We want to rent out a six-axis welding robot arm with a hollow wrist, so the torch cable runs inside where it can't snag. Our customers are fabrication shops that take one for a few months. It gets moved, bumped and set up again by new people every time. It must reach 2,010 mm from the base axis to the wrist centre and carry 6 kg, torch included, with the load's centre up to 200 mm from the wrist centre. Speeds are 160°/s on the three big joints, then 300, 300 and 500°/s. The base should swing at least 140° each way, and the torch at least 180° each way with its cable in. We need 0.1 mm repeatability, IP54, and 350 A welding at 60% duty. With feeder and torch it has to stay under 250 kg, because that's what our van crane lifts.

It has to fit what we own. Our stands have four M16 anchors on a 320 mm square and two 12 mm dowels, 170 mm ahead of centre and 132 mm to each side. The cabinet gives 220 V three-phase. The torch takes six M4 screws on a 68 mm circle and has a 42 mm spigot. Its cable is 24 mm thick and shouldn't bend tighter than 70 mm radius. The wire feeder weighs about 6 kg and sits on four M6 screws, 140 by 54 mm apart. One fitter with hand tools should be able to change the main cables and find the zero positions again at the customer's, without splitting the forearm.

We'll need 300 a year at a works cost of about €12,000 each, without cabinet and welder. The maker is a foundry and machine shop. It can put €80,000 into tooling at most, and has two fitters for assembly.

# The design

**What the reach asks of each joint**

I split the reach into 175 mm from the base axis to the shoulder, a 775 mm lower arm, and a forearm 1,030 mm long whose axis lies 250 mm above the elbow. Stretched out, that is 175 + 775 + √(1,030² + 250²) = 2,010 mm.

The worst static load is on the shoulder, J2, with the arm level. My mass estimates, in kg at metres from J2, are lower arm 26 at 0.35, elbow 29 at 0.87, feeder and bracket 9 at 0.6, forearm 15 at 1.42, wrist 4 at 1.85 and payload 6 at 2.04. They add up to 81 kg m, or about 790 N m at full stretch. On the elbow, J3, forearm, wrist and payload make about 210 N m; with the offset masses I estimate 244 at worst, which brings J2 to about 810. J5 sees 6 × 9.81 × 0.2 = 12 N m plus about 2 for the wrist. J4 sees the same plus the fork's own offset, under 20 in all. J6 sees at most 12.

**Iron below the shoulder, aluminium beyond it**

A kilogram at the wrist costs 1.835 × 9.81 = 18 N m at J2, and only 90 N m is spare against a 900 N m rating. So the main castings from the lower arm outward are A356, aged to T6. Base and turret don't load J2, so they are ductile iron, which is stiffer and cheaper.

A parallelogram would put the J3 motor at the shoulder and save 8.4 × 9.81 × 0.775 = 64 N m. It adds a rod and bearings and restricts how far the forearm folds. I accept the 64 N m and put the motor in the elbow. Even so, by the masses above J2 stays within its rating at rest without a balancer.

**One large motor, three times**

J1, J2 and J3 use the same 3 kW, 9.55 N m servo. J1 and J2 also share a 161:1 cycloidal reducer; J3 has a smaller one of 105:1. At 160°/s the motors turn 4,293 and 2,800 rpm, within their 4,500. At 4,293 rpm, 3,000 W is 6.7 N m, or 1,074 N m at the joint before losses. J3's motor is larger than it needs, but one type serves the cost aim and the rental firm's spares.

The J2 and J3 reducer outputs bolt to the aluminium arm with M10 screws. At 50 kN each, a bare 16 mm head over an 11 mm hole would press at about 470 MPa, which crushes the casting. Hardened 25 mm washers bring it to about 126 MPa. J2's peak of 2,400 N m is 43 kN at the bolt circle's 56 mm radius; ten screws hold about 75 kN by friction at 0.15.

**Getting fourteen leads past a turning base**

A hollow J1 reducer would let the leads rise on the axis. It needs a motor set aside and another gear stage, and it twists a thick bundle through more than 300° in a short length. I use the solid J2 reducer with its motor on the axis, and roll the leads round a hollow iron column as a flat band. The band turns over between levels 24 and 192 mm, so an 11 mm lead 5.5 mm deep rolls at 78.5 mm, about seven diameters. An acetal shelf carries its upper run.

The leads that go on to the elbow then enter the lower arm on the J2 axis and leave it on the J3 axis. Two 35 mm² welding cables carry 350 × √0.6 = 271 A rms, or 3.9 A/mm².

**A closed turret**

The turret needs an open well for the J1 motor, and an open channel twists easily. An 11 mm cross wall ahead of the motor runs up into the shoulder disc and closes a box with the front wall. The lower arm hangs on one side, with the J2 motor on the other.

**A straight way for the torch cable**

The feeder rides behind the elbow with its outlet on the J4 axis, so the wire starts straight. J4's motor stands aside and drives a large-bore strain-wave reducer through a belt, 30 to 54 teeth, then 50:1. A 42CrMo4 tube shaft carries the forearm. A fixed acetal guard keeps a 50 mm passage away from the fast input. In the wrist the liner's bore is 32 mm, 4 mm clear all round the 24 mm cable. The cable is clamped only at feeder and torch, so J6's twist spreads over its whole length.

**Forearm in three castings**

A one-piece forearm would hide its own screws: those to the roll shaft stand on a 66 mm circle, behind a 52 mm bore at the fork. I split it into hub, extension tube and fork. The hub's open front is 96 mm wide, and the tube's screws are reached through 15 mm holes in its front flange. Pilots centre the seams and diamond pins clock them. The tube is 144 mm across with a 6 mm wall; even the static moment at the forearm's rear end, about 125 N m, is only 1.5 MPa on its 86,000 mm³ section modulus.

**Wrist motors in the fork**

Driving J5 and J6 from the elbow takes nested tubes down the forearm, which would narrow the cable's passage or thicken the forearm. Two 150 W motors in the fork's bridge weigh 0.8 kg each and cost J3 about 12 N m. J5 has a 1:1 belt and a 100:1 reducer. J6 has a belt, a mitre pair, a 24 to 54 spur pair and a 30:1 large-bore reducer, 67.5:1 in all. Its motor must also turn when J5 moves. A shim under the bevel housing sets the mitre gears' backlash. All four wrist pulleys are one part.

At rated motor torque J4 to J6 could give 114, 48 and 32 N m before losses, so the reducers set the ratings: 43, 28 and 15 N m.

**Twelve patterns instead of dies**

There are twelve different castings. Dies for them don't fit €80,000 at 300 robots a year, so all are sand cast, mostly with 1.5° draft and 3 mm of stock on machined faces. Hub, tube and motor flange are round and finished by turning. Flat covers, motor plates and the feeder bracket are laser-cut sheet, folded where needed. The pinion shaft and ring gear are hobbed in 16MnCr5 and case-hardened. Motors, reducers, belts, mitre gears, bearings and seals are bought.

**Built in units, serviced on site**

The turret gets both its drives on the bench and is then bolted to the column from below. The lower arm follows, then the elbow, built aside, then forearm, wrist, harness, feeder and torch.

The J1 to J3 leads run to their motors' plugs. The J4 to J6 leads end in connectors on the elbow, so the main harness comes out with the forearm closed. An 8 mm pin through both links zeroes J1 to J3; pairs of 4 mm holes zero J4 to J6.

**Check against the brief**

- Reach: met, 2,010 mm.
- Payload: not shown yet. J2 is tightest, 810 of 900 N m at rest, on estimated masses that name no harness or torch cable. These must be added; above 900 N m, J2 needs a balancer. Acceleration and the tilting load on the reducers' bearings are to be worked out and tested.
- Speed: met on J1 to J3. J4 to J6 need 4,500, 5,000 and, with J5 moving too, about 5,700 rpm from their motors, whose order texts name no top speed; to be agreed with the motors' maker and tested.
- Base swing: met, 165° each way.
- Torch turn: the controller allows 220° each way with the cable in. J4 can add 180° of twist; cable life with both is to be tested.
- Cable bend: to be tested. I estimate only 16 mm of spare length with J5 at 130°. The radius there must first be worked out against the 70 mm.
- Repeatability and IP54: to be tested.
- 350 A at 60%: cables sized for it; heating in the rolled band is to be tested.
- Mass: about 205 kg with feeder and torch, judged from robots of this class; to be weighed.
- Stand (M16 on a 320 mm square, 12 mm dowels at 170 and 132 mm), 220 V motors, torch mount (six M4 on 68 mm, 42 mm recess) and feeder mount (four M6, 140 by 54 mm): met.
- Moving and bumps: the base has four M10 lifting threads; balance on the crane and knocks are still to be worked out.
- Main cables: the forearm stays closed, but whether one fitter can reach the harness clamp and the turret's clip through the base's rear opening is to be tested.
- Zeros with hand tools: open. 0.02 mm of pin play at J2's 116 mm radius is 0.3 mm at the stretched wrist, and J4 to J6 are lined up by two holes without a common pin, so programs may need touching up. How much shift they bear must be asked of the buyer; a gauge that fits both holes isn't in the model yet.
- Works cost, tooling and assembly: not costed. Parts must be priced against €12,000, patterns and fixtures against €80,000, and hours set against 150 robots a year per fitter. Shared motors, reducers and pulleys, and sand patterns, serve them.

One need is missed, and I don't accept it: the polyurethane-faced hard stops catch an overrun at set-up speed, not a full-speed crash, in which the arm can break past them and hit someone; pads, lugs and reducer need inspection after one. Before release, the stops of J1 to J3 must be made strong and yielding enough to stop the arm at 160°/s, fully stretched and with 6 kg on, and be tested. By the masses above, the stretched arm has about 128 kg m² about J1, so at 160°/s it carries ½ × 128 × 2.79² = 500 J, with turret, rotor and the motor's own push still to be added. A 10 mm pad squeezed by half would have to push back with 100 kN on average. Still to be worked out for each joint are the stroke and force of a longer absorber, the lugs, screws and bearings that take that force, and the range it costs. The model doesn't have these stronger stops yet.

Weak spots I accept: replacing J1's reducer means lifting the robot off its stand. A new wrist lead must be threaded before its contacts go into the plug.

design.py (build123d, millimetres) builds the pieces and their assembly, and ends with product, the parts list, where each made piece names the folder of its shop programs. Part 1 of 5:

FILE: design.py
"""Six-axis hollow-wrist arc welding robot: 2,010 mm reach, 6 kg payload."""

import functools
import math
from bisect import bisect
from itertools import accumulate
from types import SimpleNamespace as Sizes
from typing import NamedTuple

from build123d import *


# ---------------------------------------------------------------- axes and pose
SHOULDER_OUT, SHOULDER_HIGH, ARM_LENGTH, ELBOW_OFFSET, FOREARM_LENGTH = 175, 530, 775, 250, 1030
LEAN, RISE = 15, 20  # lower arm behind upright, forearm above level; the wrist hangs square to the forearm
J1_RANGE, J2_RANGE, J3_RANGE = 165, (-135, 80), (-81, 155)  # each way; from upright; from square

# ---------------------------------------------------------------- shop sizes
FIT, RUN, PRESS, LEAD = 0.04, 0.06, 0.04, 0.5  # off a pilot, off a journal, interference; lead-in chamfer
SNUG = 0.01  # interference or play at a ground or fine-bored bearing seat
STOCK, DRAFT = 3, 1.5  # on machined faces of castings; degrees
BLEND = Sizes(wide=8, usual=6, tight=4, step=2.5)  # where two shapes of a casting meet
PITCH = {3: 0.5, 4: 0.7, 5: 0.8, 6: 1, 8: 1.25, 10: 1.5, 12: 1.75}
CLEAR = {3: 3.4, 4: 4.5, 5: 5.5, 6: 6.6, 8: 9, 10: 11, 16: 18}
CAP_HEAD = {3: (5.5, 2.5), 4: (7, 3), 5: (8.5, 4), 6: (10, 5), 8: (13, 6), 10: (16, 8)}  # ISO 4762: head, key
BUTTON_HEAD = {3: (5.7, 1.65, 2), 4: (7.6, 2.2, 2.5), 5: (9.5, 2.75, 3), 6: (10.5, 3.3, 4)}  # ISO 7380: head, height, key
SHIM, THIN, SHEET, PLATE, THICK = 0.46, 1.52, 3.04, 4.76, 6.35  # stock sheet
WASHER = Sizes(bore=6.4, d=18, thick=1.6)  # ISO 7093, spreads each feeder screw's load over its insulating washer
SHOULDER_WASHER = Sizes(thick=1.6, neck=8, neck_h=4.5)  # of nylon, as wide as the steel one; its neck keeps the screw off the bracket
TUBE_WASHER = Sizes(bore=6.4, d=14, thick=3)  # hardened, for the forearm's M6 heads on cast aluminium
HARD_WASHER = Sizes(bore=10.5, d=25, thick=4)  # DIN 7349, for M10 heads on cast aluminium
GASKET, GASKET_GAP = 1, 0.8  # free, and squeezed
CORD, CORD_GROOVE = 2, Sizes(deep=1.5, wide=2.7)  # O-rings
# A link is centred by its pilot and clocked by a diamond pin, whose head bears on two lands and is free along the radius.
DOWEL = Sizes(d=6, length=16, sunk=9, land=1, waist=4, play=0.02, tight=0.01)
SMALL_DOWEL = Sizes(d=4, length=10, sunk=5, land=0.7, waist=2.8, play=0.02, tight=0.01)
TORCH_DOWEL = Sizes(d=4, length=16, sunk=6)  # ISO 2338
# The hard stops catch an overrun at set-up speed; at working speed the controller brakes each axis within its range.
BUFFER = Sizes(d=25, high=10, m=6, stud=10, overrun=1.5)  # the stops' pads, and the degrees past each range at which they touch
ZERO_PIN, ZERO_MARK = Sizes(d=8, deep=8), Sizes(d=4, deep=4)  # J1 to J3 are zeroed by a pin through both links, J4 to J6 by two holes in line

# ---------------------------------------------------------------- bought drives
# Servo motors: the mounting face is z = 0, the shaft points to +z; stator, brake and length count back from that face.
LARGE_MOTOR = Sizes(side=130, corner=12, flange=14, pilot=110, pilot_h=6, pcd=145, m=8, shaft=22, shaft_h=55, key=6, key_z=(23, 49), rotor=70,
                    stator=100, brake=140, length=185, encoder=86, plug=36, plug_out=102, power_plug=30, power_out=90, cap_m=4)
ROLL_MOTOR = Sizes(side=60, corner=7.5, flange=8, pilot=50, pilot_h=3, pcd=70, m=5, shaft=14, shaft_h=30, key=5, key_z=(12, 25), keyway=9.3, rotor=30,
                   stator=85, brake=122, length=148, encoder=52, lead=34.5, outlet=10)  # with a flying lead at that radius
WRIST_MOTOR = Sizes(side=40, corner=4, flange=6, pilot=30, pilot_h=2.5, pcd=46, m=4, shaft=8, shaft_h=25, key=3, key_z=(14.5, 21.5), keyway=5.4, rotor=18,
                    stator=68, brake=100, length=122, encoder=38, socket=(0, 10))  # its socket is on its rear face
# Keyed hybrid connectors for power, brake and encoder. Their crimped contacts are pushed into the housing after the lead has been threaded.
ANGLE_PLUG = Sizes(m=15, thread=7, nut=19, nut_h=8, body=16, high=18, outlet=10, outlet_z=12.5, reach=14)  # on a wrist motor
COUPLING = Sizes(m=17, thread=9, d=21, length=48, nut=16, gland=14, gland_h=8)  # the harness's half and the lead's half
PANEL_SOCKET = Sizes(m=20, out=11, flange=25, flange_h=4, tail=14, inside=20)  # ends the J4 motor's flying lead in the harness cover
# Cycloidal reducers: the case's seat is z = 0, the output faces +z, the motor's face lies at -motor.
LARGE_REDUCER = Sizes(pilot=150, pilot_h=10, flange=208, flange_h=25, body=164, body_h=45, out=146, out_h=55, motor=55,
                      pcd=188, m=10, count=12, out_pcd=112, out_m=10, out_count=10, out_deep=20, out_cord=93, ratio=161)
ELBOW_REDUCER = Sizes(pilot=128, pilot_h=10, flange=159, flange_h=20, body=133, body_h=42, out=118, out_h=55, motor=50,
                      pcd=146, m=6, count=12, out_pcd=84, out_m=10, out_count=8, out_deep=20, out_cord=65, ratio=105)
INPUT_GEAR = Sizes(sleeve=40, start=15, shank=22, end=38)
# Strain-wave reducers: the case's seat is z = 0, the output faces +z; flange and body are (from, to) along z. J4's and J6's are of the large-bore kind.
ROLL_REDUCER = Sizes(flange=132, flange_z=(-10, 0), body=110, body_z=(0, 38), out=104, out_h=48, hub=74, hub_z=-16, cam=80, bore=55,
                     pcd=121, m=5, count=8, out_pcd=93, out_m=5, out_count=8, out_deep=9, in_pcd=65, in_m=3, in_count=6, ratio=50)
BEND_REDUCER = Sizes(flange=88, flange_z=(-7, 0), body=72, body_z=(0, 16), out=58, out_h=20, hub=8, hub_z=-25.5, cam=44, bore=0,
                     pcd=80, m=3, count=8, out_pcd=27, out_m=5, out_count=6, out_deep=10, pin=20, ratio=100)
TWIST_REDUCER = Sizes(flange=106, flange_z=(0, 8), body=84, body_z=(-24, 0), out=74, out_h=14, hub=45, hub_z=-35, cam=60, bore=39,
                      pcd=95, m=4, count=8, out_pcd=56, out_m=4, out_count=6, out_deep=8, ratio=30)
ROLL_BEARING = Sizes(bore=80, d=100, wide=10)  # 6816
ROLL_SEAL = Sizes(bore=78, d=100, wide=10, tight=0.2)
TOOL_SEAL = Sizes(bore=38, d=48, wide=4)
CHEEK_BEARING = Sizes(bore=35, d=47, wide=7)  # 6807
SHAFT_BEARING = Sizes(bore=8, d=16, wide=5, shoulder=13, collar=10.5)  # 688
BELT = Sizes(pitch=5, wide=9, back=1.7, line=0.57, groove=3.2, deep=2.2, flank=7, tip=0.5)  # HTD 5M; the grooves' flanks flare by so many degrees to the tip radius
ROLL_BELT, BEND_BELT, TWIST_BELT = 440, 610, 740  # pitch lengths
PULLEY = Sizes(flange=1.5, teeth=11, boss=2, rim=2.5, screw=3, screw_length=8, collar=13, key_play=0.05)
ROLL_DRIVER, ROLL_DRIVEN, WRIST_TEETH = 30, 54, 20  # pulley teeth
MITRE = Sizes(teeth=20, module=1, face=4.5, hub=16, hub_end=20, end=24, pin=3, pin_at=15)  # from the apex
SPUR = Sizes(module=1, pinion=24, gear=54, backlash=0.06, top=-39, wide=8)

# ---------------------------------------------------------------- base, about the J1 axis on the floor
FOOT = Sizes(side=370, corner=10, high=22, relief=8, pad=105, holes=320, bolt=16, head=36, seat=34, seat_deep=2, dowel=12, dowel_at=(170, 132))
PEDESTAL = Sizes(low=219, top=197, high=188, wall=9, flat=184, corner=90, floor=23, lift_at=(90, 40), lift_m=10)
COLUMN = Sizes(d=168, foot=228, wall=12, top=150, seat=145, deck=127, spot=18)  # a hollow cone
SHELF = Sizes(z=125, thick=6, inner=97, outer=167, angles=(-48, 32, 75), screws=106, rib=20, m=5)  # carries the harness's upper run, on three ribs
SHELF_SLEEVE = Sizes(bore=5.3, d=7.5, hole=8, collar=12, collar_h=1)  # takes the clamping force of each of the shelf's screws
GREASE = Sizes(m=8, tube=6, window=24, level=85, nipple=(220, 100), elbow=12)  # J1's inlet, piped from under the deck to the throat's far side; J3's in the barrel
THROAT = Sizes(wide=250, low=14, high=146, end=255, frame=17, screws=(114, 55))
STOP = Sizes(radius=217, wide=48, start=196, end=236, high=176, pad=163, lug=(206, 229), low=152)  # the base's lug, and the turret's that strikes it
BULKHEAD = Sizes(play=3, motors=(-26, 88), welding=(-74, 58))  # shuts the connector box off from the cable room, with two grommets
BOX_END, BOX_GAP = 340, 0.5  # rear face of the connector box; gap at its edges
LID = Sizes(at=(48, 80), wide=116, high=92, window=(92, 68), screws=(52, 40))
BOARD = Sizes(wide=86, high=62, thick=1.6, holes=(39, 27), stand=8, plug=(-35, 16), cells=(-19, 10), pegs=[(2.75, 6), (49.23, -6)], peg=2.64)
# Panel sockets: place, thread, collar, length outside.
SOCKETS = {"Signal socket": Sizes(at=(-86, 118), m=25, collar=34, out=20), "Welding socket": Sizes(at=(-86, 46), m=32, collar=42, out=14),
           "Gas coupling": Sizes(at=(-86, 84), m=14, collar=22, out=24)}
POWER = Sizes(at=(-36, 80), flange=(43, 113), flange_h=4, body=(43, 93), window=(35, 82), screws=(16, 51.5), m=4, out=29)  # EN 175301-801 size 16B
SOCKET_IN, NUT_H = 22, 6
LUG = Sizes(d=10, hole=5.3, thick=0.8, washer=0.6, barrel=5, neck=9, end=18)
BOX_STUD = Sizes(at=(30, 134), m=5, length=10, nut=8, nut_h=4.7)  # earths the box
CLAMP = Sizes(at=(136, 60), seat=27, turn=24, wide=62, thick=16, high=52, bore=38, screws=25)
# The harness: the radius at which the turret holds it, and between which angles; its y outside and inside the lower arm; the x at which it passes the elbow's neck.
HARNESS = Sizes(loop=148, held=(65, 34), out=254, inside=154, drop=-62, bend=36)
# J1's rolling loop is a flat band that fills the ring room's height. Levels of its outer face; the angle at which it turns back, which follows J1 at half its rate;
# the angles at which it begins on the base and ends on the turret; the straight length on each side of clamp and clip.
LOOP = Sizes(low=24, high=192, turn=172, flat=(65, 88), straight=12)
CLIP = Sizes(band=2, wide=15, ear=6, m=5, turret=38, arm=32, elbow=32, slit=1)  # cushioned P-clips, the bore of each, and the slit of those on the couplings

# ---------------------------------------------------------------- turret, about the J1 axis on the floor
SKIRT = Sizes(r=231, low=181, high=203, floor=193, rim=201, cable_at=(151, 0))
HUB = Sizes(r=122, top=245, bore=212)
WELL = Sizes(near=-125, far=93, wall=9, rim=380, corner=30)
# Sections of the turret's wall: z, front, rear, near, far, fullness, y of the foremost line.
WELL_ROWS = [(198, -190, 190, -190, 190, 2, 0), (290, -190, 190, -190, 190, 2, 0), (345, -203, 190, -180, 200, 2.1, 12), (400, -236, 190, -160, 215, 2.3, 32),
             (445, -271, 190, -140, 235, 2.6, 48), (490, -292, 190, -130, 250, 2.8, 58), (535, -299, 190, -125, 255, 3, 60)]
WELL_RIM = [(-200, 460, 80), (-120, 460, 80), (-92, 530, 110), (-72, 700, 95), (-200, 700, 80)]  # y, z, radius: the sweep of the rim
WELL_BACK = [(62, 560, 20), (172, 290, 45), (163, 252, 20), (300, 252, 20), (300, 560, 20)]  # x, z, radius: the open rear
DISC = Sizes(r=126, near=25, boss=108, boss_near=15)
# Across the well, from the J1 hub up into the shoulder's disc: with the front wall it makes a closed box. Its top rises between the two y.
CROSS_WALL = Sizes(x=-96, thick=11, top=(372, 445), rise=(-25, 25), corner=20)
FAR_WALL = Sizes(near=78, outline=[(-60, 216, 10), (130, 216, 10), (120, 260, 12), (-175, 530, 96)])
TAB = Sizes(low=350, high=376, outline=[(-188, -100, 16), (-128, -112, 11), (-176, -52, 6), (-194, -40, 5)], hole=(-191, -102), m=12)
PAD = Sizes(at=(-37, 321), wide=132, high=112, corner=14, screws=(49, 41), face=-128, m=6, window=70)
SHOULDER_MOTOR_Y, SWING_MOTOR_Z = 5, 255  # mounting faces of the J2 and J1 motors
# Stop lugs: radius and y of the pads; from and to along the arm's line; thickness at the tip and at the root; from and to in y.
SHOULDER_STOP = Sizes(reach=148, pad_y=79, along=(100, 163), tip=24, root=60, y=(66, 92))
SHOULDER_PIN = 116  # radius of J2's zero pin
MOTOR_FLANGE = Sizes(d=166, play=0.12, rim=12, floor=24, plugs=74, plug=6)

# ---------------------------------------------------------------- lower arm, z from the J2 axis toward the J3 axis
ARM_PARTING, ARM_WALL = 150, 9
# Sections: z, front, rear, inner, outer, fullness.
ARM_ROWS = [(15, -122, 92, 99, 185, 8), (90, -126, 81, 100, 188, 8), (170, -120, 72, 104, 198, 8), (300, -96, 67, 115, 215, 7), (450, -69, 67, 121, 222, 6),
            (550, -63, 68, 116, 217, 6), (650, -76, 71, 104, 200, 6), (715, -86, 76, 96, 186, 6), (765, -89, 80, 94, 181, 6)]
SHOULDER_HUB = Sizes(r=125, inner=95, outer=190, web=133, recess=170, recess_y=108, heads=212, heads_y=99, room=172, cover=204, pcd=188, plugs=28)
ELBOW_HUB = Sizes(r=93, inner=90, outer=187, web=113, room=124, cover=156, pcd=140, plugs=14)
HUB_EDGE, COVER_M, COVER_SCREWS = 8, 5, 6
RELIEF = Sizes(inside=26, deep=2, plug=8)  # cast hollows within each web's bolt circle, and the grease plugs there
DOG_HIGH = 43  # over which a stop dog widens by 2 a side
SHOULDER_DOG = Sizes(at=(0, 149), wide=70, high=30, corner=6, face=66)
ELBOW_DOG = Sizes(at=(-4, 640), wide=50, high=44, corner=18, face=64)
PORT = Sizes(d=52, cover=80, pcd=66, m=4, count=4)  # hand holes
BUSH_H = 17
ARM_PORT = Sizes(z=430, face=217, ring=92, clip=(10, 436), earth=(8, 421), boss=18)  # with a ring behind its seat, and the harness clip and the earth lug under it
GROMMET = Sizes(hole=46, bore=40, d=52, lip=3)

# ---------------------------------------------------------------- elbow, about the J3 axis, the forearm toward -x
BARREL = Sizes(r=98, near=-80, far=88, well=180, motor=-10, shroud=163)
NECK = Sizes(half=43, edge=26, wall=7, outline=[(-50, -24, 35), (20, 10, 35), (10, 80, 35), (-35, 218, -98), (-175, 222, 35), (-266, 222, 35), (-266, 152, 35)])
NECK_BOSS = Sizes(at=(-110, 76), r=39, near=-56)
NECK_PORT = Sizes(at=(-156, 87), face=52)
ELBOW_STOP = Sizes(reach=133, pad_y=74.5, along=(27, 147), tip=22, root=52, y=(62, 87), neck=30, fillet=10)  # the cast lug runs on to y = neck, inside the neck's wall
STOP_BLOCK = Sizes(seat=106, top=151, heel=-42, screws=(-6, -28), m=10)  # J3's upper stop is bolted on, as it stands in the J4 motor's way out
PLATFORM = Sizes(x=(-42, 76), half=50, low=60, top=122, screws=[(-18, -28), (-18, 28), (56, -28), (56, 28)], m=8, clip=(19, 24))
MARK = Sizes(d=22, y=72, angle=-82, out=109)  # under the barrel; J3's zero pin goes through the arm's dog into it
HOUSING = Sizes(r=73, front=-305, chamber=128, chamber_x=(-272, -166), bearing=-280, seal=-292, mark=-297)
TOP_PADS = Sizes(x=(-266, -196), wide=28, half=46, top=334, holes=30, m=8)
BELT_CASE = Sizes(front=-150, floor=-140, face=-105, r=79, lobe=59, rim=9, m=4)
EAR = Sizes(at=(-104, 270), r=42, front=-128, floor=-120)
GUSSET = Sizes(z=(303, 312), outline=[(-185, -35, 4), (-128, -86, 4), (-128, -35, 4)])
LOBE = Sizes(angle=-32, r=47, tip=-314, dome=30, room=41, room_end=-294)
LEAD_WAY = Sizes(x=(-216, -166), outline=[(84, 170, 14), (15, 158, 13)])  # from the J4 motor's room into the neck, for its lead and socket
WRIST_LINKS = Sizes(y=98, rows=(178, 205), clip=125)  # where the J5 and J6 leads part, behind the belt cover, so that the J4 belt comes off over their ends
ROLL_PLATE = Sizes(r=45, screws=(-30, 44), ear=8, slot=3)
GUARD = Sizes(d=53, bore=50, flange=76, flange_h=5, pcd=65, end=-190, m=4, count=4)
ROLL_SHAFT = Sizes(flange_h=10, d=84, inside=72, bore=52, end=-310, nose=25, pcd=66, m=6, count=8, deep=14, seat=82)

# ---------------------------------------------------------------- feeder and bracket, in the elbow's frame
BRACKET = Sizes(y=(-60, 60), start=-32, lip=25, knee=(50, 102), end=352, toe=0, heel=102, window=[(160, 92, 6), (166, 62, 6), (240, 92, 6)])
NEAR_TOE = 42  # the near cheek, behind the J3 motor, is short enough to pass the brake's punch
FEEDER = Sizes(x=(150, 350), y=(-40, 86), foot=10, sill=163, top=332, corner=26, skin=2, wall=8, screws=[(180, -22), (180, 32), (320, -22), (320, 32)], m=6,
               windows=[(214, 251, 44, 34), (289, 251, 44, 34), (255, 204, 26, 42)], roll=40, rolls=[(214, 229), (214, 271), (289, 229), (289, 271)],
               outlet=36, outlet_h=26, cap=54, cap_h=22, cap_m=12, cap_at=(-10, 205), gas_at=(66, 182), gas=16, gas_out=30, gas_h=50, stud_at=(30, 180), lead_at=(60, 280),
               brow=310, clamp=[(-26, 232, 4), (-26, 276, 4)], face_m=4, face_screws=[(75, 300), (76, 262), (76, 238), (76, 216), (-4, 218)])

# ---------------------------------------------------------------- forearm, along -x from above the J3 axis
TUBE = Sizes(d=144, wall=6, rear=-307, seam=-465, front=-625, flange=14, spigot=3, relief=0.3, bore=96, pilot=132, pcd=116, m=6, count=8, seat=131, access=15, nose=90, mark=8)
ROOT = Sizes(seat=-642, collar=-662, bore=52, pcd=66, m=6, count=6, mouth=82, mouth_end=-676)
LEAD_SEAL = Sizes(long=12, tight=1.2, lead=6, apart=6.4)  # round the wrist motors' leads, where they enter the fork
ROOT_ROWS = [(-800, 22, 66, -72, 72, 4), (-750, -12, 68, -77, 77, 3.2), (-705, -48, 68, -74, 74, 2.4), (-678, -63, 68, -70, 70, 2.1), (-655, -68, 68, -68, 68, 2)]
# Outline of the beams and their covers: x, z, radius.
BEAM_OUTLINE = [(-FOREARM_LENGTH, 0, 55), (-975, -55, -20), (-768, -69, -80), (-688, 22, 30), (-685, 78, 25), (-720, -398, 500)]
BEAM = Sizes(inner=60, seat=66, floor=68, face=86, rim=8, m=3, mark=64)
BRIDGE = Sizes(front=-838, under=35, nose=-724, room=[(-820, 50, 10), (-692, 50, 10), (-682, 85, 10), (-760, 84, 10), (-820, 76, 10)], motor_z=63, window=(56, 44))
COVER = Sizes(wall=4, high=14, lip=5, bevel=7, seat=6)
COVER_SCREW_AT = [(-1081, -8), (-968, -29), (-866, -5), (-732, 8), (-662, 48), (-735, 98), (-873, 78), (-1005, 55)]
WRIST_PLATE = Sizes(screws=36, slot=4)  # the motor slides so far in its slots, to slacken and to tension the belt
# Each wrist motor is plugged in from the opposite beam, through a window under the side cover. From the motor's axis: the window's circle round the plug, and the one for its lead.
PLUG_WINDOWS = [[(-3, -5, 17), (26, 16, 8)], [(-3, 9, 17), (27, -3, 8)]]  # J5's and J6's
BEVEL_HOUSING = Sizes(pilot=50, flange=72, flange_h=6, pcd=61, m=4, count=4, nose=28, end=77, room=24)
WRIST_BELT_Y = 79  # where the pulleys' teeth begin

# ---------------------------------------------------------------- wrist, about the J5 axis, the tool toward -z
WRIST_ROWS = [(-94, -58, 58, -72, 72, 2.5), (-76, -58, 58, -70, 70, 2.6), (-48, -58, 58, -55, 55, 3.4), (-22, -58, 58, -43, 43, 4.6), (40, -58, 58, -40, 40, 5)]
WRIST = Sizes(half=58, crown=40, bottom=-91, seat=-74, slot=(-21, 31), slot_floor=-28, spot=36.5, spot_y=33, cheek=48, chamber=44, chamber_end=-27, cap=37, cap_h=5,
              gear_room=70, ceiling=-34, pinion_room=28, flange_room=106.2, keepers=(6.5, 9.1), cover_screws=(58, 20), bend_mark=(-40, -36), twist_mark=-68)
SLEEVE = Sizes(d=TOOL_SEAL.bore, bore=35, tight=0.05, collar=42, collar_h=2, end=-93)
LINER = Sizes(bore=32, tight=0.05, collar=38, collar_h=3, proud=2, room=40)
TOOL_FLANGE = Sizes(d=80, bore=34, top=-86, face=-104, pcd=68, m=4, count=6, pilot=42, pilot_h=3.5, mark=-99)
# Torch mount: radius and length below the insulator.
MOUNT = [(42, 0), (42, 14), (41, 15), (41, 66), (36, 76), (36, 104), (34, 110), (27, 112), (27, 126), (21, 130), (21, 148), (18, 152)]
MOUNT_FLUTE, MOUNT_SOCKET = 9, Sizes(d=26, deep=30)
MOUNT_GRIPS = Sizes(wide=4, rings=[(39.5, (1, 30), 18), (39.5, (40, 62), 24), (34.5, (80, 101), 24), (25.5, (114, 126), 16), (19.5, (133, 146), 12)])  # grooves: radius of their floor, from and to, count
TORCH = Sizes(neck=20, bore=8, straight=50, bend=80, angle=35, tail=40, holder=23, holder_h=36, nozzle=22, nozzle_h=56, mouth=15, tip=8)


# ================================================================ drawing helpers
class Side(NamedTuple):
    """A face that looks along an axis. Places on it are (y, z), (x, z) or (x, y)."""
    way: str
    at: float

    @property
    def normal(self):
        return Vector(*[(1 if self.way[0] == "+" else -1) * (axis == self.way[1]) for axis in "XYZ"])

    def sunk(self, depth):
        return Side(self.way, self.at - depth * (1 if self.way[0] == "+" else -1))

    def point(self, u=0, v=0):
        return Vector(*{"X": (self.at, u, v), "Y": (u, self.at, v), "Z": (u, v, self.at)}[self.way[1]])

    def place(self, u=0, v=0, turn=0):
        return Plane(self.point(u, v), x_dir=(0, 1, 0) if self.way[1] == "X" else (1, 0, 0), z_dir=self.normal).location * Rot(0, 0, turn)

    def places(self, spots):
        return [self.place(*spot) for spot in spots]


class Slant:
    """A face that looks along no axis. Its holes are drilled in a jig."""
    way = None

    def __init__(self, origin, normal):
        self.origin, self.normal = Vector(origin), Vector(normal).normalized()

    def sunk(self, depth):
        return Slant(self.origin - self.normal * depth, self.normal)

    def point(self, u=0, v=0):
        return self.place(u, v).position

    def place(self, u=0, v=0):
        return Plane(self.origin, z_dir=self.normal).location * Pos(u, v, 0)

    def places(self, spots):
        return [self.place(*spot) for spot in spots]


def polar(radius, angle, at=(0, 0)):
    return at[0] + radius * math.cos(math.radians(angle)), at[1] + radius * math.sin(math.radians(angle))


def beside(angle, along, across, at=(0, 0)):
    """So far along a line at this angle, and so far to its left."""
    return polar(across, angle + 90, polar(along, angle, at))


def circle_of(count, pcd, start=0, at=(0, 0)):
    return [polar(pcd / 2, start + 360 * k / count, at) for k in range(count)]


def corners(du, dv, at=(0, 0)):
    return [(at[0] + a * du, at[1] + b * dv) for a, b in ((-1, -1), (1, -1), (1, 1), (-1, 1))]


# An outline is a band laid anticlockwise round circles (u, v, radius); a negative radius is a hollow corner.
def disc(d, at=(0, 0)):
    return [(*at, d / 2)]


def oblong(wide, high, corner, at=(0, 0)):
    return [(*spot, corner) for spot in corners(wide / 2 - corner, high / 2 - corner, at)]


def between(u, v, corner):
    return oblong(u[1] - u[0], v[1] - v[0], corner, (sum(u) / 2, sum(v) / 2))


def inset(outline, by):
    return [(u, v, r - by) for u, v, r in outline]


def tangents(outline):
    """The straight runs of an outline, each from one circle to the next."""
    runs = []
    for (u0, v0, r0), (u1, v1, r1) in zip(outline, outline[1:] + outline[:1]):
        out = math.degrees(math.atan2(v1 - v0, u1 - u0) - math.acos((r0 - r1) / math.hypot(u1 - u0, v1 - v0)))
        runs.append((polar(r0, out, (u0, v0)), polar(r1, out, (u1, v1)), out))
    return runs


def sketch(side, outline):
    if len(outline) == 1:
        return Face(Wire.make_circle(outline[0][2], Plane(side.place(*outline[0][:2]))))
    runs, edges = tangents(outline), []
    for (u, v, r), (_, start, before), (end, on, after) in zip(outline, runs[-1:] + runs, runs):
        if r:
            sweep = (after - before) % 360 if r > 0 else -((before - after) % 360)
            edges.append(Edge.make_three_point_arc(side.point(*start), side.point(*polar(r, before + sweep / 2, (u, v))), side.point(*end)))
        edges.append(Edge.make_line(side.point(*end), side.point(*on)))
    return Face(Wire(edges))


def prism(side, outline, depth, mode=Mode.ADD):
    extrude(sketch(side, outline), depth, dir=-side.normal, mode=mode)


def stepped(way, outline, levels, mode=Mode.ADD):
    """A ruled body through the outline at several (level, inset)."""
    add(Solid.make_loft([sketch(Side(way, at), inset(outline, by)).outer_wire() for at, by in levels], ruled=True), mode=mode)


def taper(length):
    return abs(length) * math.tan(math.radians(DRAFT))


def drafted(way, outline, low, high, parting=0, mode=Mode.ADD):
    """The outline at the parting, drawn in toward both ends."""
    stepped(way, outline, [(at, taper(at - parting)) for at in ([low, parting, high] if low < parting < high else [low, high])], mode)


def eased(profile, by=LEAD, sharp=()):
    """A profile (r, z), anticlockwise, with its outer corners chamfered."""
    out = []
    for a, b, c in zip(profile[-1:] + profile, profile, profile[1:] + profile[:1]):
        back, on = Vector(a) - Vector(b), Vector(c) - Vector(b)
        outer = b[0] > 0 and on.cross(back).Z > 0 and abs(on.dot(back)) < 1e-6 and b not in sharp
        size = min(by, back.length / 3, on.length / 3)
        out += [tuple(Vector(b) + way.normalized() * size)[:2] for way in (back, on)] if outer else [b]
    return out


def spun(profile, place=Location(), mode=Mode.ADD):
    """A profile (r, z) turned about the z axis of the place."""
    revolve(place * Face(Wire.make_polygon([(r, 0, z) for r, z in profile])), Axis(place), mode=mode)


def band(inner, outer, z0, z1):
    return [(inner / 2, z0), (outer / 2, z0), (outer / 2, z1), (inner / 2, z1)]


def rods(places, d, depth, mode=Mode.SUBTRACT):
    with Locations(*places):
        Cylinder(d / 2, depth, align=(Align.CENTER, Align.CENTER, Align.MAX), mode=mode)


def section(x, y0, y1, z0, z1, n, mid, slope):
    """The outline across X: y0 to y1 wide at height mid, z0 to z1 high, of fullness n. Both halves lean in from mid by the slope."""
    y, half, edges = (y0 + y1) / 2, (y1 - y0) / 2, []
    for high in (z1 - mid, z0 - mid):
        lean = min(slope * abs(high), 0.6 * half)
        turns = [k * math.pi / 400 for k in range(401)]
        rise = [abs(math.sin(t)) ** (2 / n) if 0 < k < 400 else 0 for k, t in enumerate(turns)]
        fine = [Vector(x, y + (half - lean * r) * math.copysign(abs(math.cos(t)) ** (2 / n), math.cos(t)), mid + high * r) for t, r in zip(turns, rise)]
        run = [0, *accumulate((b - a).length for a, b in zip(fine, fine[1:]))]
        spots = [(bisect(run, s := run[-1] * k / 12) - 1, s) for k in range(1, 12)]
        points = [fine[0], *(fine[i] + (fine[i + 1] - fine[i]) * ((s - run[i]) / (run[i + 1] - run[i])) for i, s in spots), fine[-1]]
        ways = [Vector(0, -lean, way * high).normalized() * (run[-1] / 12) for way in (1, -1)]
        edges.append(Edge.make_spline(points, ways, parameters=list(range(13)), scale=False))
    return Wire(edges)


def even(rows, count=20):
    """Rows at even steps, on curves that pass through the given ones without overshooting."""
    steps = [math.hypot(b[0] - a[0], max(abs(v - u) for u, v in zip(a[1:5], b[1:5]))) for a, b in zip(rows, rows[1:])]
    rates = [[(v - u) / h for u, v in zip(a, b)] for a, b, h in zip(rows, rows[1:], steps)]
    slopes = [rates[0], *([2 * p * q / (p + q) if p * q > 0 else 0 for p, q in zip(a, b)] for a, b in zip(rates, rates[1:])), rates[-1]]
    out = []
    for i in range(count):
        s, k = i * sum(steps) / (count - 1), 0
        while k < len(steps) - 1 and s > steps[k]:
            s, k = s - steps[k], k + 1
        t, h = s / steps[k], steps[k]
        out.append([(1 + 2 * t) * (1 - t) ** 2 * a + t * (1 - t) ** 2 * h * p + t * t * (3 - 2 * t) * b + t * t * (t - 1) * h * q
                    for a, b, p, q in zip(rows[k], rows[k + 1], slopes[k], slopes[k + 1])])
    return out


def flowing(rows, at, mid=0, wall=0, crown=0, draft=DRAFT):
    """A smooth solid along the plane's X through rows (x, y0, y1, z0, z1, n), or the room inside its wall; a crown closes the last end as a barrel about Y."""
    rows = [(*row, mid)[:7] for row in rows]
    if wall:
        pairs = [(rows[max(k - 1, 0)], rows[min(k + 1, len(rows) - 1)]) for k in range(len(rows))]
        rows = [(r[0], *(r[i] + wall * math.hypot(1, (b[i] - a[i]) / (b[0] - a[0])) * (1 if i % 2 else -1) for i in range(1, 5)), *r[5:]) for r, (a, b) in zip(rows, pairs)]
    if crown:
        x, y0, y1, z0, z1, n, level = rows.pop()
        rows += [(x - crown * (1 - math.sqrt(1 - f * f)), y0, y1, z0 * f, z1 * f, n, level) for f in (1, 0.97, 0.9, 0.8, 0.65, 0.5, 0.35, 0.2, 0.08)]
    return Solid.make_loft([at * section(*row, math.tan(math.radians(draft))) for row in even(rows)])


UPRIGHT = Plane(origin=(0, 0, 0), x_dir=(0, 0, 1), z_dir=(0, 1, 0))  # rows run along z, across x, and are parted in y


def gear_sketch(side, teeth, module=SPUR.module, backlash=SPUR.backlash):
    """Involute teeth of 20 degrees, the first on +x."""
    pitch, pressure = teeth * module / 2, math.radians(20)
    base, root, tip = pitch * math.cos(pressure), pitch - 1.25 * module, pitch + module
    involute = lambda r: math.tan(a := math.acos(min(base / r, 1))) - a
    half = lambda r: math.degrees((math.pi * module / 2 - backlash) / (2 * pitch) + involute(pitch) - involute(r))
    radii, edges = (root, pitch - 0.2 * module, tip), []
    for k in range(teeth):
        at = lambda r, way, k=k: side.point(*polar(r, 360 * k / teeth + way * half(r)))
        edges += [Edge.make_three_point_arc(*(at(r, -1) for r in radii)), Edge.make_three_point_arc(at(tip, -1), at(tip, 0), at(tip, 1)),
                  Edge.make_three_point_arc(*(at(r, 1) for r in radii[::-1])), Edge.make_line(at(root, 1), at(root, -1, k + 1))]
    return Face(Wire(edges))


# ================================================================ machined features
# Each one cuts the piece that is being built, and is noted in its function's .features for the shop's programs.
_open = []


def piece(build):
    @functools.cache
    @functools.wraps(build)
    def built(*args):
        _open.append([])
        shape = build(*args)
        built.features[args] = _open.pop()
        return shape
    built.features = {}
    return built


def note(kind, **sizes):
    _open[-1].append(Sizes(kind=kind, **sizes))


def turned(profile, as_cast=()):
    profile = eased(profile, sharp=as_cast)
    spun(profile)
    note("turn", profile=profile)


def blank(outline, thick, openings=()):
    """Flat sheet on z = 0."""
    prism(Side("+Z", thick), outline, thick)
    for opening in openings:
        prism(Side("+Z", thick), opening, thick, Mode.SUBTRACT)
    note("blank", outline=outline, thick=thick, openings=openings)


def faced(side, outline, stock=4 * STOCK, walls=False):
    """Takes the stock off a face, or, with walls, sinks a seat down to it."""
    prism(side.sunk(-stock), outline, stock, Mode.SUBTRACT)
    note("face", side=side, outline=outline, walls=walls)


def bored(side, d, depth, at=(0, 0), fit=False):
    """A round seat; one that fits has a lead-in."""
    mouth = [(d / 2, -LEAD), (d / 2 + LEAD, 0)] if fit else [(d / 2, 0)]
    spun([(0, -depth), (d / 2, -depth), *mouth, (0, 0)], side.place(*at), Mode.SUBTRACT)
    note("bore", side=side, d=d, depth=depth, at=at, fit=fit)


def back_faced(side, d, bore, depth):
    """A flat seat for screws on the back of a flange, so far behind this side; it is cut through the flange's bore."""
    rods([side.sunk(depth).place()], d, 2 * STOCK)
    note("back face", side=side, d=d, bore=bore, depth=depth, width=2 * STOCK)


def drill_points(side, spots, d, depth):
    """The holes that a 140 degree drill leaves, with its point beyond that depth."""
    floor = depth + LEAD
    for place in side.places(spots):
        spun([(0, -floor - d / 2 * math.tan(math.radians(20))), (d / 2, -floor), (d / 2, 0), (0, 0)], place, Mode.SUBTRACT)


def drilled(side, spots, d, depth, through=True, pointed=False):
    if pointed:
        drill_points(side, spots, d, depth)
    else:
        rods(side.places(spots), d, depth)
    note("drill", side=side, spots=spots, d=d, depth=depth, through=through)


def reamed(side, spots, d, depth, through=False, pointed=False):
    if pointed:
        drill_points(side, spots, d - 0.2, depth)
    rods(side.places(spots), d, depth)
    note("ream", side=side, spots=spots, d=d, depth=depth, through=through)


def tapped(side, spots, m, depth, through=False):
    with Locations(*side.places(spots)):
        if through:
            Cylinder(m / 2, depth, align=(Align.CENTER, Align.CENTER, Align.MAX), mode=Mode.SUBTRACT)
        else:
            add(tapped_hole(m, depth), mode=Mode.SUBTRACT)
    note("tap", side=side, spots=spots, d=m, depth=depth, through=through)


def tap_drill(m):
    return round(m - PITCH[m] + 0.01, 1)


@functools.cache
def tapped_hole(m, depth):
    core, floor = tap_drill(m) / 2, depth + 2.5 * PITCH[m]
    with BuildPart() as hole:
        spun([(0, -floor - core * math.tan(math.radians(20))), (core, -floor), (core, -depth), (m / 2, -depth), (m / 2, 0), (0, 0)])
    return hole.part


def threads_of(make, *args):
    make(*args)
    return [{"male": False, "d": f.d, "pitch": PITCH[f.d], "from": tuple(f.side.point(*spot)), "to": tuple(f.side.sunk(f.depth).point(*spot))}
            for f in make.features[args] if f.kind == "tap" for spot in f.spots]


# ================================================================ sizes that follow from the others
def pitch_radius(teeth):
    return teeth * BELT.pitch / math.tau


def centres(length, small, large):
    """Distance of two pulleys in a belt of that length."""
    free, step = length - (small + large) * BELT.pitch / 2, pitch_radius(large) - pitch_radius(small)
    return (free + math.sqrt(free ** 2 - 8 * step ** 2)) / 4


def case_holes(unit, at=(0, 0)):
    return circle_of(unit.count, unit.pcd, 180 / unit.count, at)


def output_holes(unit, at=(0, 0)):
    return circle_of(unit.out_count, unit.out_pcd, 180 / unit.out_count, at)


def output_dowel(unit, at=(0, 0)):
    return [polar(getattr(unit, "pin", unit.out_pcd / 2), 0, at)]


def motor_holes(motor, at=(0, 0), turn=0):
    return circle_of(4, motor.pcd, 45 + turn, at)


def clip_centre(bore):
    """Of a P-clip's eye: beside its screw, and above its seat."""
    return bore / 2 + CLIP.band + CLIP.ear, bore / 2 + CLIP.band


def strikes(stop, dog, limits, off=0):
    """For each end of a range: the arm's direction as its dog meets the pad, and how far to the left of that line the pad is seated."""
    half = dog.wide / 2 + 2 * (stop.pad_y - dog.face - 3) / DOG_HIGH + BUFFER.high
    return [(limit + way * BUFFER.overrun, off + way * half) for limit, way in zip(sorted(limits), (-1, 1))]


def stop_lug(stop, angle, across, at=(0, 0), corner=3):
    way, (root, tip), heel = (1 if across > 0 else -1), stop.along, stop.tip / 2
    spots = [(root, corner, corner), (tip - corner, corner, corner), (tip - heel, heel, heel), (root, stop.root - corner, corner)]
    return [(*beside(angle, along, across + way * back, at), r) for along, back, r in spots][::way]


def stop_seat(stop, angle, across, at=(0, 0), draft=0):
    (x, z), (u, w) = beside(angle, stop.reach, across, at), beside(angle, 0, -math.copysign(1, across))
    return Slant((x, stop.pad_y, z), (u, draft, w))


def swing_seat(way):
    """On a drafted side of the base's lug."""
    return Slant((STOP.radius, way * (STOP.wide / 2 - taper(STOP.pad - THROAT.high)), STOP.pad), (0, way, taper(1)))


SHOULDER = (-SHOULDER_OUT, SHOULDER_HIGH)
SHOULDER_STRIKES = strikes(SHOULDER_STOP, SHOULDER_DOG, [90 - angle for angle in J2_RANGE])
ELBOW_STRIKES = strikes(ELBOW_STOP, ELBOW_DOG, [270 + angle for angle in J3_RANGE], ELBOW_DOG.at[0])
SWING_SEATS = [swing_seat(way) for way in (-1, 1)]
SHOULDER_SEATS = [stop_seat(SHOULDER_STOP, *strike, SHOULDER) for strike in SHOULDER_STRIKES]
LUG_SEAT, BLOCK_SEAT = stop_seat(ELBOW_STOP, *ELBOW_STRIKES[0]), stop_seat(ELBOW_STOP, *ELBOW_STRIKES[1], draft=taper(1))
BLOCK_SCREWS = [(x, ELBOW_STOP.pad_y) for x in STOP_BLOCK.screws]
MARK_SIDE = Slant((polar(MARK.out, MARK.angle)[0], MARK.y, polar(MARK.out, MARK.angle)[1]), Vector(1, 0, 0).rotate(Axis.Y, -MARK.angle))
SHELF_SCREWS = [polar(SHELF.screws, angle) for angle in SHELF.angles]
NIPPLE_SEAT = Slant((GREASE.nipple[0], THROAT.wide / 2 + 1 - taper(GREASE.nipple[1] - THROAT.low), GREASE.nipple[1]), (0, 1, taper(1)))
ELBOW_GREASE = Side("+X", BARREL.r - 2)
ELBOW = (0, ARM_LENGTH)
ROLL_AXIS = (0, ELBOW_OFFSET)
TIP = (-FOREARM_LENGTH, 0)
ANCHORS = corners(FOOT.holes / 2, FOOT.holes / 2)
THROAT_MID = (0, (THROAT.low + THROAT.high) / 2)
SWING_SEAT = Side("-Z", SWING_MOTOR_Z - LARGE_REDUCER.motor + MOTOR_FLANGE.rim)
BUSH_SEAT = Side("-Z", SKIRT.floor + 2)
SHOULDER_SEAT = Side("+Y", SHOULDER_MOTOR_Y + LARGE_REDUCER.motor - MOTOR_FLANGE.rim)
SHOULDER_OUTPUT = SHOULDER_MOTOR_Y + LARGE_REDUCER.motor + LARGE_REDUCER.out_h
ELBOW_SEAT = Side("+Y", BARREL.motor + ELBOW_REDUCER.motor)
ELBOW_OUTPUT = ELBOW_SEAT.at + ELBOW_REDUCER.out_h
ARM_HUBS = [(SHOULDER_HUB, LARGE_REDUCER, SHOULDER_OUTPUT, (0, 0)), (ELBOW_HUB, ELBOW_REDUCER, ELBOW_OUTPUT, ELBOW)]
ROLL_OUTPUT = BELT_CASE.floor - ROLL_REDUCER.out_h
ROLL_CENTRES = centres(ROLL_BELT, ROLL_DRIVER, ROLL_DRIVEN)
ROLL_MOTOR_AT = polar(ROLL_CENTRES, LOBE.angle, ROLL_AXIS)
CASE_OUTLINE = [(*ROLL_AXIS, BELT_CASE.r), (*ROLL_MOTOR_AT, BELT_CASE.lobe)]
EAR_OUTLINE = [(*EAR.at, EAR.r), (*ROLL_AXIS, BELT_CASE.r - 1)]
BELT_COVER_OUTLINE = [(*EAR.at, EAR.r), (*ROLL_AXIS, BELT_CASE.r), (*ROLL_MOTOR_AT, BELT_CASE.lobe), (*ROLL_AXIS, BELT_CASE.r)]
BELT_COVER_SCREWS = [polar(r - BELT_CASE.rim / 2, angle, at) for at, r, angles in
                     ((EAR.at, EAR.r, (110, 225)), (ROLL_AXIS, BELT_CASE.r, (75, 250)), (ROLL_MOTOR_AT, BELT_CASE.lobe, (35, -32, -100))) for angle in angles]
ROLL_PLATE_HOLES = [(ROLL_PLATE.screws[0], way * ROLL_PLATE.screws[1]) for way in (-1, 1)]
ROLL_PLATE_SCREWS = [polar(math.hypot(u, v), math.degrees(math.atan2(v, u)) + LOBE.angle, ROLL_MOTOR_AT) for u, v in ROLL_PLATE_HOLES]
BEND_MOTOR_AT, TWIST_MOTOR_AT = [(TIP[0] + math.sqrt(centres(length, WRIST_TEETH, WRIST_TEETH) ** 2 - BRIDGE.motor_z ** 2), BRIDGE.motor_z) for length in (BEND_BELT, TWIST_BELT)]
# The cast windows in the beams' floors: on which side (far 1, near -1), and the outline.
FORK_WINDOWS = [window for out, (x, z), plug in zip((1, -1), (BEND_MOTOR_AT, TWIST_MOTOR_AT), PLUG_WINDOWS)
                for window in ((out, oblong(*BRIDGE.window, 6, (x + 3, z))), (-out, [(x + u, z + v, r) for u, v, r in plug]))]
LINK_SCREWS = [(WRIST_LINKS.clip, row + way * clip_centre(COUPLING.d)[0]) for row, way in zip(WRIST_LINKS.rows, (-1, 1))]
PINION_AT = (0, -(SPUR.pinion + SPUR.gear) * SPUR.module / 2)
KEEPERS = [(way * WRIST.keepers[0], PINION_AT[1] + WRIST.keepers[1]) for way in (-1, 1)]
BEND_OUTPUT = BEAM.seat - BEND_REDUCER.out_h
TWIST_OUTPUT = WRIST.seat - TWIST_REDUCER.out_h
SHAFT_COLLAR_Y = MITRE.end - PINION_AT[1]
TORCH_TOP = TOOL_FLANGE.face - SHEET
CLAMP_SCREWS = [polar(way * CLAMP.screws, CLAMP.turn, CLAMP.at) for way in (-1, 1)]
TURRET_CLIP_ANGLE = sum(HARNESS.held) / 2
TURRET_CLIP_AT = polar(HARNESS.loop * math.cos(math.radians(HARNESS.held[0] - TURRET_CLIP_ANGLE)) - clip_centre(CLIP.turret)[0], TURRET_CLIP_ANGLE)
ARM_CLIP_SEAT = Side("+Y", HARNESS.inside - clip_centre(CLIP.arm)[1])
FLANGE_PLUGS = [polar(MOTOR_FLANGE.plugs, angle) for angle in (90, 180)]
EARTH_AT = (0, THROAT_MID[1] + THROAT.screws[1] + 2)


def on_rim(spot):
    """The middle of the beam's rim, nearest to the spot."""
    rim = sketch(Side("+Z", 0), inset(BEAM_OUTLINE, BEAM.rim / 2)).outer_wire()
    return tuple(round(v, 1) for v in tuple(rim.closest_points(Vector(spot))[0])[:2])


SIDE_SCREWS = [on_rim(spot) for spot in COVER_SCREW_AT]


# ================================================================ base
def pedestal(wall, low, high):
    """The cone with its four flats, or the room inside it."""
    radius = lambda z: PEDESTAL.low + (PEDESTAL.top - PEDESTAL.low) * (z - FOOT.high) / (PEDESTAL.high - FOOT.high) - wall
    with BuildPart() as cone:
        spun([(0, low), (radius(low), low), (radius(high), high), (0, high)])
        flats = oblong(2 * (PEDESTAL.flat - wall), 2 * (PEDESTAL.flat - wall), 30)
        stepped("+Z", flats, [(low - 1, 0), (high + 1, taper(high - low))], Mode.INTERSECT)
        fillet([e for e in cone.edges() if low + 1 < e.center().Z < high - 1 and e.geom_type != GeomType.LINE], PEDESTAL.corner - wall)
    return cone.part

@functools.cache
def base_skin():
    with BuildPart() as base:
        prism(Side("+Z", FOOT.high), disc(2 * FOOT.side), FOOT.high + STOCK)
        add(pedestal(0, FOOT.high - 2, PEDESTAL.high))
        fillet(base.edges(Select.NEW), BLEND.wide)
        drafted("+Z", oblong(FOOT.side, FOOT.side, FOOT.corner), -STOCK, PEDESTAL.high, THROAT.low, Mode.INTERSECT)
        drafted("+Z", between((0, THROAT.end + 2 * STOCK), (-THROAT.wide / 2 - 1, THROAT.wide / 2 + 1), 6), THROAT.low, THROAT.high, THROAT.low)
        fillet([e for e in base.edges(Select.NEW) if e.center().Z > FOOT.high + 2], BLEND.tight)
        drafted("+Z", between((STOP.start - 30, STOP.end), (-STOP.wide / 2, STOP.wide / 2), 6), THROAT.high - 1, STOP.high, THROAT.high)
        fillet(base.edges(Select.NEW), BLEND.tight)
        for spot in ANCHORS:
            stepped("+Z", disc(FOOT.head, spot), [(FOOT.high, 0), (PEDESTAL.high, -taper(PEDESTAL.high))], Mode.SUBTRACT)
        for outline in (between((-FOOT.side, FOOT.side), (-FOOT.pad, FOOT.pad), 5), between((-FOOT.pad, FOOT.pad), (-FOOT.side, FOOT.side), 5)):
            stepped("+Z", outline, [(-STOCK - 1, -1), (FOOT.relief, 0)], Mode.SUBTRACT)
    return base.part


@functools.cache
def base_rooms():
    """The ring-shaped cable room with the throat, and the hollow of the column."""
    top, foot, deck = COLUMN.d / 2, COLUMN.foot / 2, COLUMN.deck - STOCK
    with BuildPart() as hollow:
        spun([(0, -STOCK - 20), (foot - COLUMN.wall + 3, -STOCK - 20), (foot - COLUMN.wall + 2, FOOT.relief + 10), (top - 7, deck - 6), (top - COLUMN.wall - 1, deck), (0, deck)])
    with BuildPart() as ring:
        add(pedestal(PEDESTAL.wall, PEDESTAL.floor, PEDESTAL.high + 1))
        fillet(ring.faces().sort_by(Axis.Z)[0].edges(), BLEND.usual)
        wide, high = THROAT.wide - 2 * THROAT.frame, THROAT.high - THROAT.low - 2 * THROAT.frame
        prism(Side("+X", THROAT.end + 12), oblong(wide, high, 16, THROAT_MID), THROAT.end - 100)
        prism(Side("+X", THROAT.end - 16), oblong(THROAT.wide - 2 * PEDESTAL.wall - 4, THROAT.high - THROAT.low - 2 * PEDESTAL.wall, 8, THROAT_MID), THROAT.end - 130)
        spun([(0, 0), (foot + 6, 0), (foot + 6, PEDESTAL.floor), (foot, CLAMP.seat + 1), (top, COLUMN.top + STOCK), (0, COLUMN.top + STOCK)], mode=Mode.SUBTRACT)
        for angle, spot in zip(SHELF.angles, SHELF_SCREWS):
            drafted("+Z", [(*polar(top - 4, angle), SHELF.rib / 2 + 2), (*spot, SHELF.rib / 2 + 2)], THROAT.low, SHELF.z, THROAT.low, Mode.SUBTRACT)
        prism(Side("+Z", CLAMP.seat), [(*spot, 12) for spot in CLAMP_SCREWS], 12, Mode.SUBTRACT)
        for spot in ANCHORS:
            stepped("+Z", disc(FOOT.head + 2 * PEDESTAL.wall, spot), [(FOOT.high, 0), (PEDESTAL.high, -taper(PEDESTAL.high))], Mode.SUBTRACT)
        for way in (-1, 1):
            for x, z in corners(PEDESTAL.lift_at[0], 0, (0, PEDESTAL.lift_at[1]))[:2]:
                prism(Side("+Y", way * (PEDESTAL.flat - 13) + 13), [(x, z, 13), (x, 0, 13)], 26, Mode.SUBTRACT)
        prism(Side("+X", foot), disc(GREASE.window, (0, GREASE.level)), foot - top + 10)
        add(hollow.part, mode=Mode.SUBTRACT)
    return ring.part, hollow.part


@piece
def make_base():
    with BuildPart() as base:
        add(base_skin())
        add(base_rooms(), mode=Mode.SUBTRACT)
        under, top, rear = Side("-Z", 0), Side("+Z", COLUMN.top), Side("+X", THROAT.end)
        pad = FOOT.side / 2 - FOOT.pad
        for spot in corners(FOOT.pad + pad / 2, FOOT.pad + pad / 2):
            faced(under, oblong(pad + 6, pad + 6, 2, spot))
        drilled(under, ANCHORS, CLEAR[FOOT.bolt], FOOT.high)
        drilled(Side("+Z", FOOT.high), ANCHORS, FOOT.seat, FOOT.seat_deep, through=False)  # for ISO 7089 M16 washers
        reamed(under, [(-FOOT.dowel_at[0], way * FOOT.dowel_at[1]) for way in (-1, 1)], FOOT.dowel, 12)
        faced(top, disc(COLUMN.d + 4))
        bored(top, LARGE_REDUCER.out, COLUMN.top - COLUMN.seat, fit=True)
        drilled(Side("+Z", COLUMN.seat), output_holes(LARGE_REDUCER), CLEAR[LARGE_REDUCER.out_m], COLUMN.seat - COLUMN.deck + STOCK)
        drilled(Side("-Z", COLUMN.deck - STOCK), [*output_holes(LARGE_REDUCER), (0, 0)], COLUMN.spot, STOCK, through=False)
        tapped(Side("+Z", COLUMN.seat), [(0, 0)], GREASE.m, COLUMN.seat - COLUMN.deck + STOCK, through=True)
        tapped(NIPPLE_SEAT, [(0, 0)], GREASE.m, PEDESTAL.wall + 2, through=True)
        reamed(Side("+Z", COLUMN.seat), output_dowel(LARGE_REDUCER), DOWEL.d, DOWEL.sunk)
        tapped(Side("+Z", CLAMP.seat), CLAMP_SCREWS, 5, 10)
        tapped(Side("+Z", SHELF.z), SHELF_SCREWS, SHELF.m, 12)
        reamed(Side("+Z", STOP.high), [(STOP.radius, 0)], ZERO_PIN.d, ZERO_PIN.deep)
        for seat in SWING_SEATS:
            tapped(seat, [(0, 0)], BUFFER.m, BUFFER.stud + 1)
        faced(rear, oblong(THROAT.wide + 8, THROAT.high - THROAT.low + 4, 2, THROAT_MID), 2 * STOCK + 1)
        tapped(rear, [*corners(*THROAT.screws, THROAT_MID), EARTH_AT], 5, 10)
        for way, sign in (("-Y", -1), ("+Y", 1)):
            tapped(Side(way, sign * PEDESTAL.flat), corners(PEDESTAL.lift_at[0], 0, (0, PEDESTAL.lift_at[1]))[:2], PEDESTAL.lift_m, 15)
    return base.part


# ================================================================ turret
def well_corner(builder, y):
    """Where the round front of the turret's wall meets its flat side."""
    return [e for e in builder.edges() if abs(e.center().Y - y) < 0.1 and e.center().X < 0 and e.bounding_box().size.Z > 50]


def swing_lug():
    """Under the skirt's front. Each side lies flat on a pad of the base at the end of J1's range."""
    turn, corner, sides = J1_RANGE + BUFFER.overrun, 3, []
    across = STOP.wide / 2 + BUFFER.high - taper(STOP.pad - THROAT.high) + corner
    for x in STOP.lug[0] + corner, STOP.lug[1] - corner:
        sides.append((-x, (x * math.sin(math.radians(turn)) - across) / -math.cos(math.radians(turn))))
    outline = [(x, y, corner) for x, y in sides] + [(x, -y, corner) for x, y in sides[::-1]]
    stepped("+Z", outline, [(STOP.low, taper(STOP.pad - STOP.low)), (SKIRT.low + 2, -taper(SKIRT.low + 2 - STOP.pad))])


def shoulder_lug(strike):
    prism(Side("+Y", SHOULDER_STOP.y[1]), stop_lug(SHOULDER_STOP, *strike, SHOULDER), SHOULDER_STOP.y[1] - SHOULDER_STOP.y[0])


def cross_wall():
    (low, high), (start, end), r = CROSS_WALL.top, CROSS_WALL.rise, CROSS_WALL.corner
    near, far, floor = WELL.near + WELL.wall / 2, FAR_WALL.near + WELL.wall / 2, SKIRT.high - 1
    prism(Side("+X", CROSS_WALL.x), [(near, floor, 0), (far, floor, 0), (far, high, 0), (end + r / 2, high - r, r), (start - r / 2, low + r, -r), (near, low, 0)], CROSS_WALL.thick)


@functools.cache
def turret_room():
    with BuildPart() as room:
        add(flowing([(WELL_ROWS[0][0] - 8, *WELL_ROWS[0][1:]), *WELL_ROWS[1:-1], (WELL_ROWS[-1][0] + 8, *WELL_ROWS[-1][1:])], UPRIGHT, wall=WELL.wall, draft=0))
        prism(Side("+Z", 600), between((-400, 300), (WELL.near + WELL.wall, FAR_WALL.near), 5), 600 - SKIRT.high, Mode.INTERSECT)
        fillet(well_corner(room, WELL.near + WELL.wall), WELL.corner - WELL.wall)
    return room.part


@functools.cache
def turret_bores():
    """As cast: J1's, J2's, and the window in the pad."""
    with BuildPart() as window:
        prism(Side("-Y", PAD.face - STOCK - 1), disc(PAD.window, PAD.at), WELL.near + WELL.wall - PAD.face + STOCK + 2)
    bores = []
    for seat, mouth, at, length in ((SWING_SEAT, SKIRT.low - STOCK, (0, 0), HUB.top - SWING_SEAT.at), (SHOULDER_SEAT, WELL.far + STOCK, SHOULDER, SHOULDER_SEAT.at - DISC.boss_near)):
        deep = abs(mouth - seat.at) + 1
        with BuildPart() as bore:
            spun([(0, -length - 1), (MOTOR_FLANGE.d / 2 - STOCK - 1, -length - 1), (MOTOR_FLANGE.d / 2 - STOCK, STOCK), (HUB.bore / 2 - STOCK, STOCK), (HUB.bore / 2 - STOCK + 1, deep), (0, deep)], seat.place(*at))
        bores.append(bore.part)
    return *bores, window.part


@functools.cache
def turret_body():
    with BuildPart() as turret:
        add(flowing(WELL_ROWS, UPRIGHT, draft=0))
        prism(Side("+Z", 600), between((-400, 300), (WELL.near, WELL.far - 1), 5), 500, Mode.INTERSECT)
        prism(Side("+X", 300), WELL_RIM, 700, Mode.SUBTRACT)
        fillet(well_corner(turret, WELL.near), WELL.corner)
        prism(Side("+Z", TAB.high), TAB.outline, TAB.high - TAB.low)
        low = SKIRT.low - STOCK
        spun([(0, low), (HUB.r - 1, low), (HUB.r, SKIRT.floor), (SKIRT.rim - 3, SKIRT.floor), (SKIRT.rim, SKIRT.floor - 3), (SKIRT.rim + 1, SKIRT.low), (SKIRT.r, SKIRT.low),
              (SKIRT.r - 0.6, SKIRT.high - 2), (SKIRT.r - 3, SKIRT.high), (0, SKIRT.high)])
        fillet(turret.edges(Select.NEW), BLEND.wide)
        swing_lug()
        shoulder_lug(SHOULDER_STRIKES[1])
        add(turret_room(), mode=Mode.SUBTRACT)
        prism(Side("+Y", 200), WELL_BACK, 400, Mode.SUBTRACT)
        prism(Side("+Y", 200), between((-110, 300), (WELL.rim + 1, 600), 5), 200 - WELL.near - 20, Mode.SUBTRACT)
        prism(Side("+Y", WELL.far - 1), FAR_WALL.outline, WELL.far - FAR_WALL.near - 1)
        spun([(0, DISC.boss_near), (DISC.boss - 3, DISC.boss_near), (DISC.boss, DISC.boss_near + 3), (DISC.boss + 1, DISC.near), (DISC.r - 4, DISC.near), (DISC.r, DISC.near + 4),
              (DISC.r, WELL.far + STOCK), (0, WELL.far + STOCK)], Side("+Y", 0).place(*SHOULDER))
        prism(Side("-Y", PAD.face - STOCK), oblong(PAD.wide, PAD.high, PAD.corner, PAD.at), WELL.near + WELL.wall - PAD.face + STOCK)
        fillet(turret.edges(Select.NEW), BLEND.step)
        shoulder_lug(SHOULDER_STRIKES[0])
        cross_wall()
        fillet([e for e in turret.edges(Select.NEW) if e.length > 2 * CROSS_WALL.thick], BLEND.usual)
        spun([(0, SKIRT.high - 1), (HUB.r + 7, SKIRT.high - 1), (HUB.r, SKIRT.high + 6), (HUB.r, HUB.top - 6), (HUB.r - 6, HUB.top), (0, HUB.top)])
    return turret.part


@piece
def make_turret():
    with BuildPart() as turret:
        add(turret_body())
        add(turret_bores(), mode=Mode.SUBTRACT)
        under, far, pad = Side("-Z", SKIRT.low), Side("+Y", WELL.far), Side("-Y", PAD.face)
        faced(under, disc(2 * HUB.r + 18))
        faced(far, disc(2 * DISC.r + 2, SHOULDER))
        for mouth, seat, at in ((under, SWING_SEAT, (0, 0)), (far, SHOULDER_SEAT, SHOULDER)):
            bored(mouth, HUB.bore, abs(mouth.at - seat.at), at)
            bored(seat, MOTOR_FLANGE.d, LARGE_REDUCER.motor - MOTOR_FLANGE.rim + 1, at, fit=True)
            tapped(seat, case_holes(LARGE_REDUCER, at), LARGE_REDUCER.m, 21)
        bored(under, GROMMET.d + 2, BUSH_SEAT.at - SKIRT.low, SKIRT.cable_at)
        bored(BUSH_SEAT, GROMMET.hole, BUSH_H + 2, SKIRT.cable_at)
        reamed(under, [(STOP.radius, 0)], ZERO_PIN.d, SKIRT.high - SKIRT.low, through=True)
        reamed(far, [polar(SHOULDER_PIN, 0, SHOULDER)], ZERO_PIN.d, WELL.far - DISC.near, through=True)
        for seat in SHOULDER_SEATS:
            tapped(seat, [(0, 0)], BUFFER.m, BUFFER.stud + 1)
        tapped(under, [TURRET_CLIP_AT], CLIP.m, 10)
        faced(pad, oblong(PAD.wide + 2, PAD.high + 2, PAD.corner, PAD.at))
        tapped(pad, corners(*PAD.screws, PAD.at), PAD.m, WELL.near + WELL.wall - PAD.face, through=True)
        tapped(Side("+Z", TAB.high), [TAB.hole], TAB.m, TAB.high - TAB.low, through=True)
    return turret.part


# ================================================================ lower arm
@functools.cache
def arm_skin():
    with BuildPart() as arm:
        add(flowing(ARM_ROWS, UPRIGHT, ARM_PARTING))
        for dog in (SHOULDER_DOG, ELBOW_DOG):
            stepped("+Y", oblong(dog.wide, dog.high, dog.corner, dog.at), [(dog.face, 3), (dog.face + 3, 0), (dog.face + 3 + DOG_HIGH, -2)])
            fillet(arm.edges(Select.NEW), BLEND.usual)
        for hub, _, _, at in ARM_HUBS:
            inner, outer, r = hub.inner - STOCK, hub.outer + STOCK, hub.r + 0.5
            spun([(0, inner), (r - taper(ARM_PARTING - inner), inner), (r, ARM_PARTING), (r - 1, hub.outer - HUB_EDGE), (r - 3.5, hub.outer - 2), (r - HUB_EDGE - 4, outer), (0, outer)], Side("+Y", 0).place(*at))
    return arm.part


@functools.cache
def arm_room():
    with BuildPart() as room:
        add(flowing([(40, *ARM_ROWS[0][1:]), *ARM_ROWS[1:-1], (ARM_LENGTH - 30, *ARM_ROWS[-1][1:])], UPRIGHT, ARM_PARTING, ARM_WALL))
        for hub, unit, _, at in ARM_HUBS:
            inside, mouth, neck, relief = hub.r - ARM_WALL, hub.room / 2, hub.outer - 16, (unit.out_pcd - RELIEF.inside) / 2
            prism(Side("+Y", hub.web + STOCK), disc(hub.room + 20, at), 60, Mode.SUBTRACT)
            prism(Side("+Y", hub.outer + 20), disc(hub.cover + 4, at), 20 + hub.outer - neck, Mode.SUBTRACT)
            spun([(0, hub.web - RELIEF.deep), (relief - 3, hub.web - RELIEF.deep), (relief, hub.web + STOCK), (inside - 5, hub.web + STOCK), (inside, hub.web + STOCK + 5), (inside, neck - 5), (inside - 5, neck), (mouth, neck), (mouth, hub.outer + 4), (0, hub.outer + 4)], Side("+Y", 0).place(*at))
        prism(Side("+Y", ARM_PORT.face), disc(ARM_PORT.ring, (0, ARM_PORT.z)), 14, Mode.SUBTRACT)
        prism(Side("+Y", ARM_PORT.face + 2 * STOCK), disc(PORT.d, (0, ARM_PORT.z)), 30)
        prism(ARM_CLIP_SEAT, [(*spot, ARM_PORT.boss / 2) for spot in (ARM_PORT.clip, ARM_PORT.earth)], 14, Mode.SUBTRACT)
    return room.part
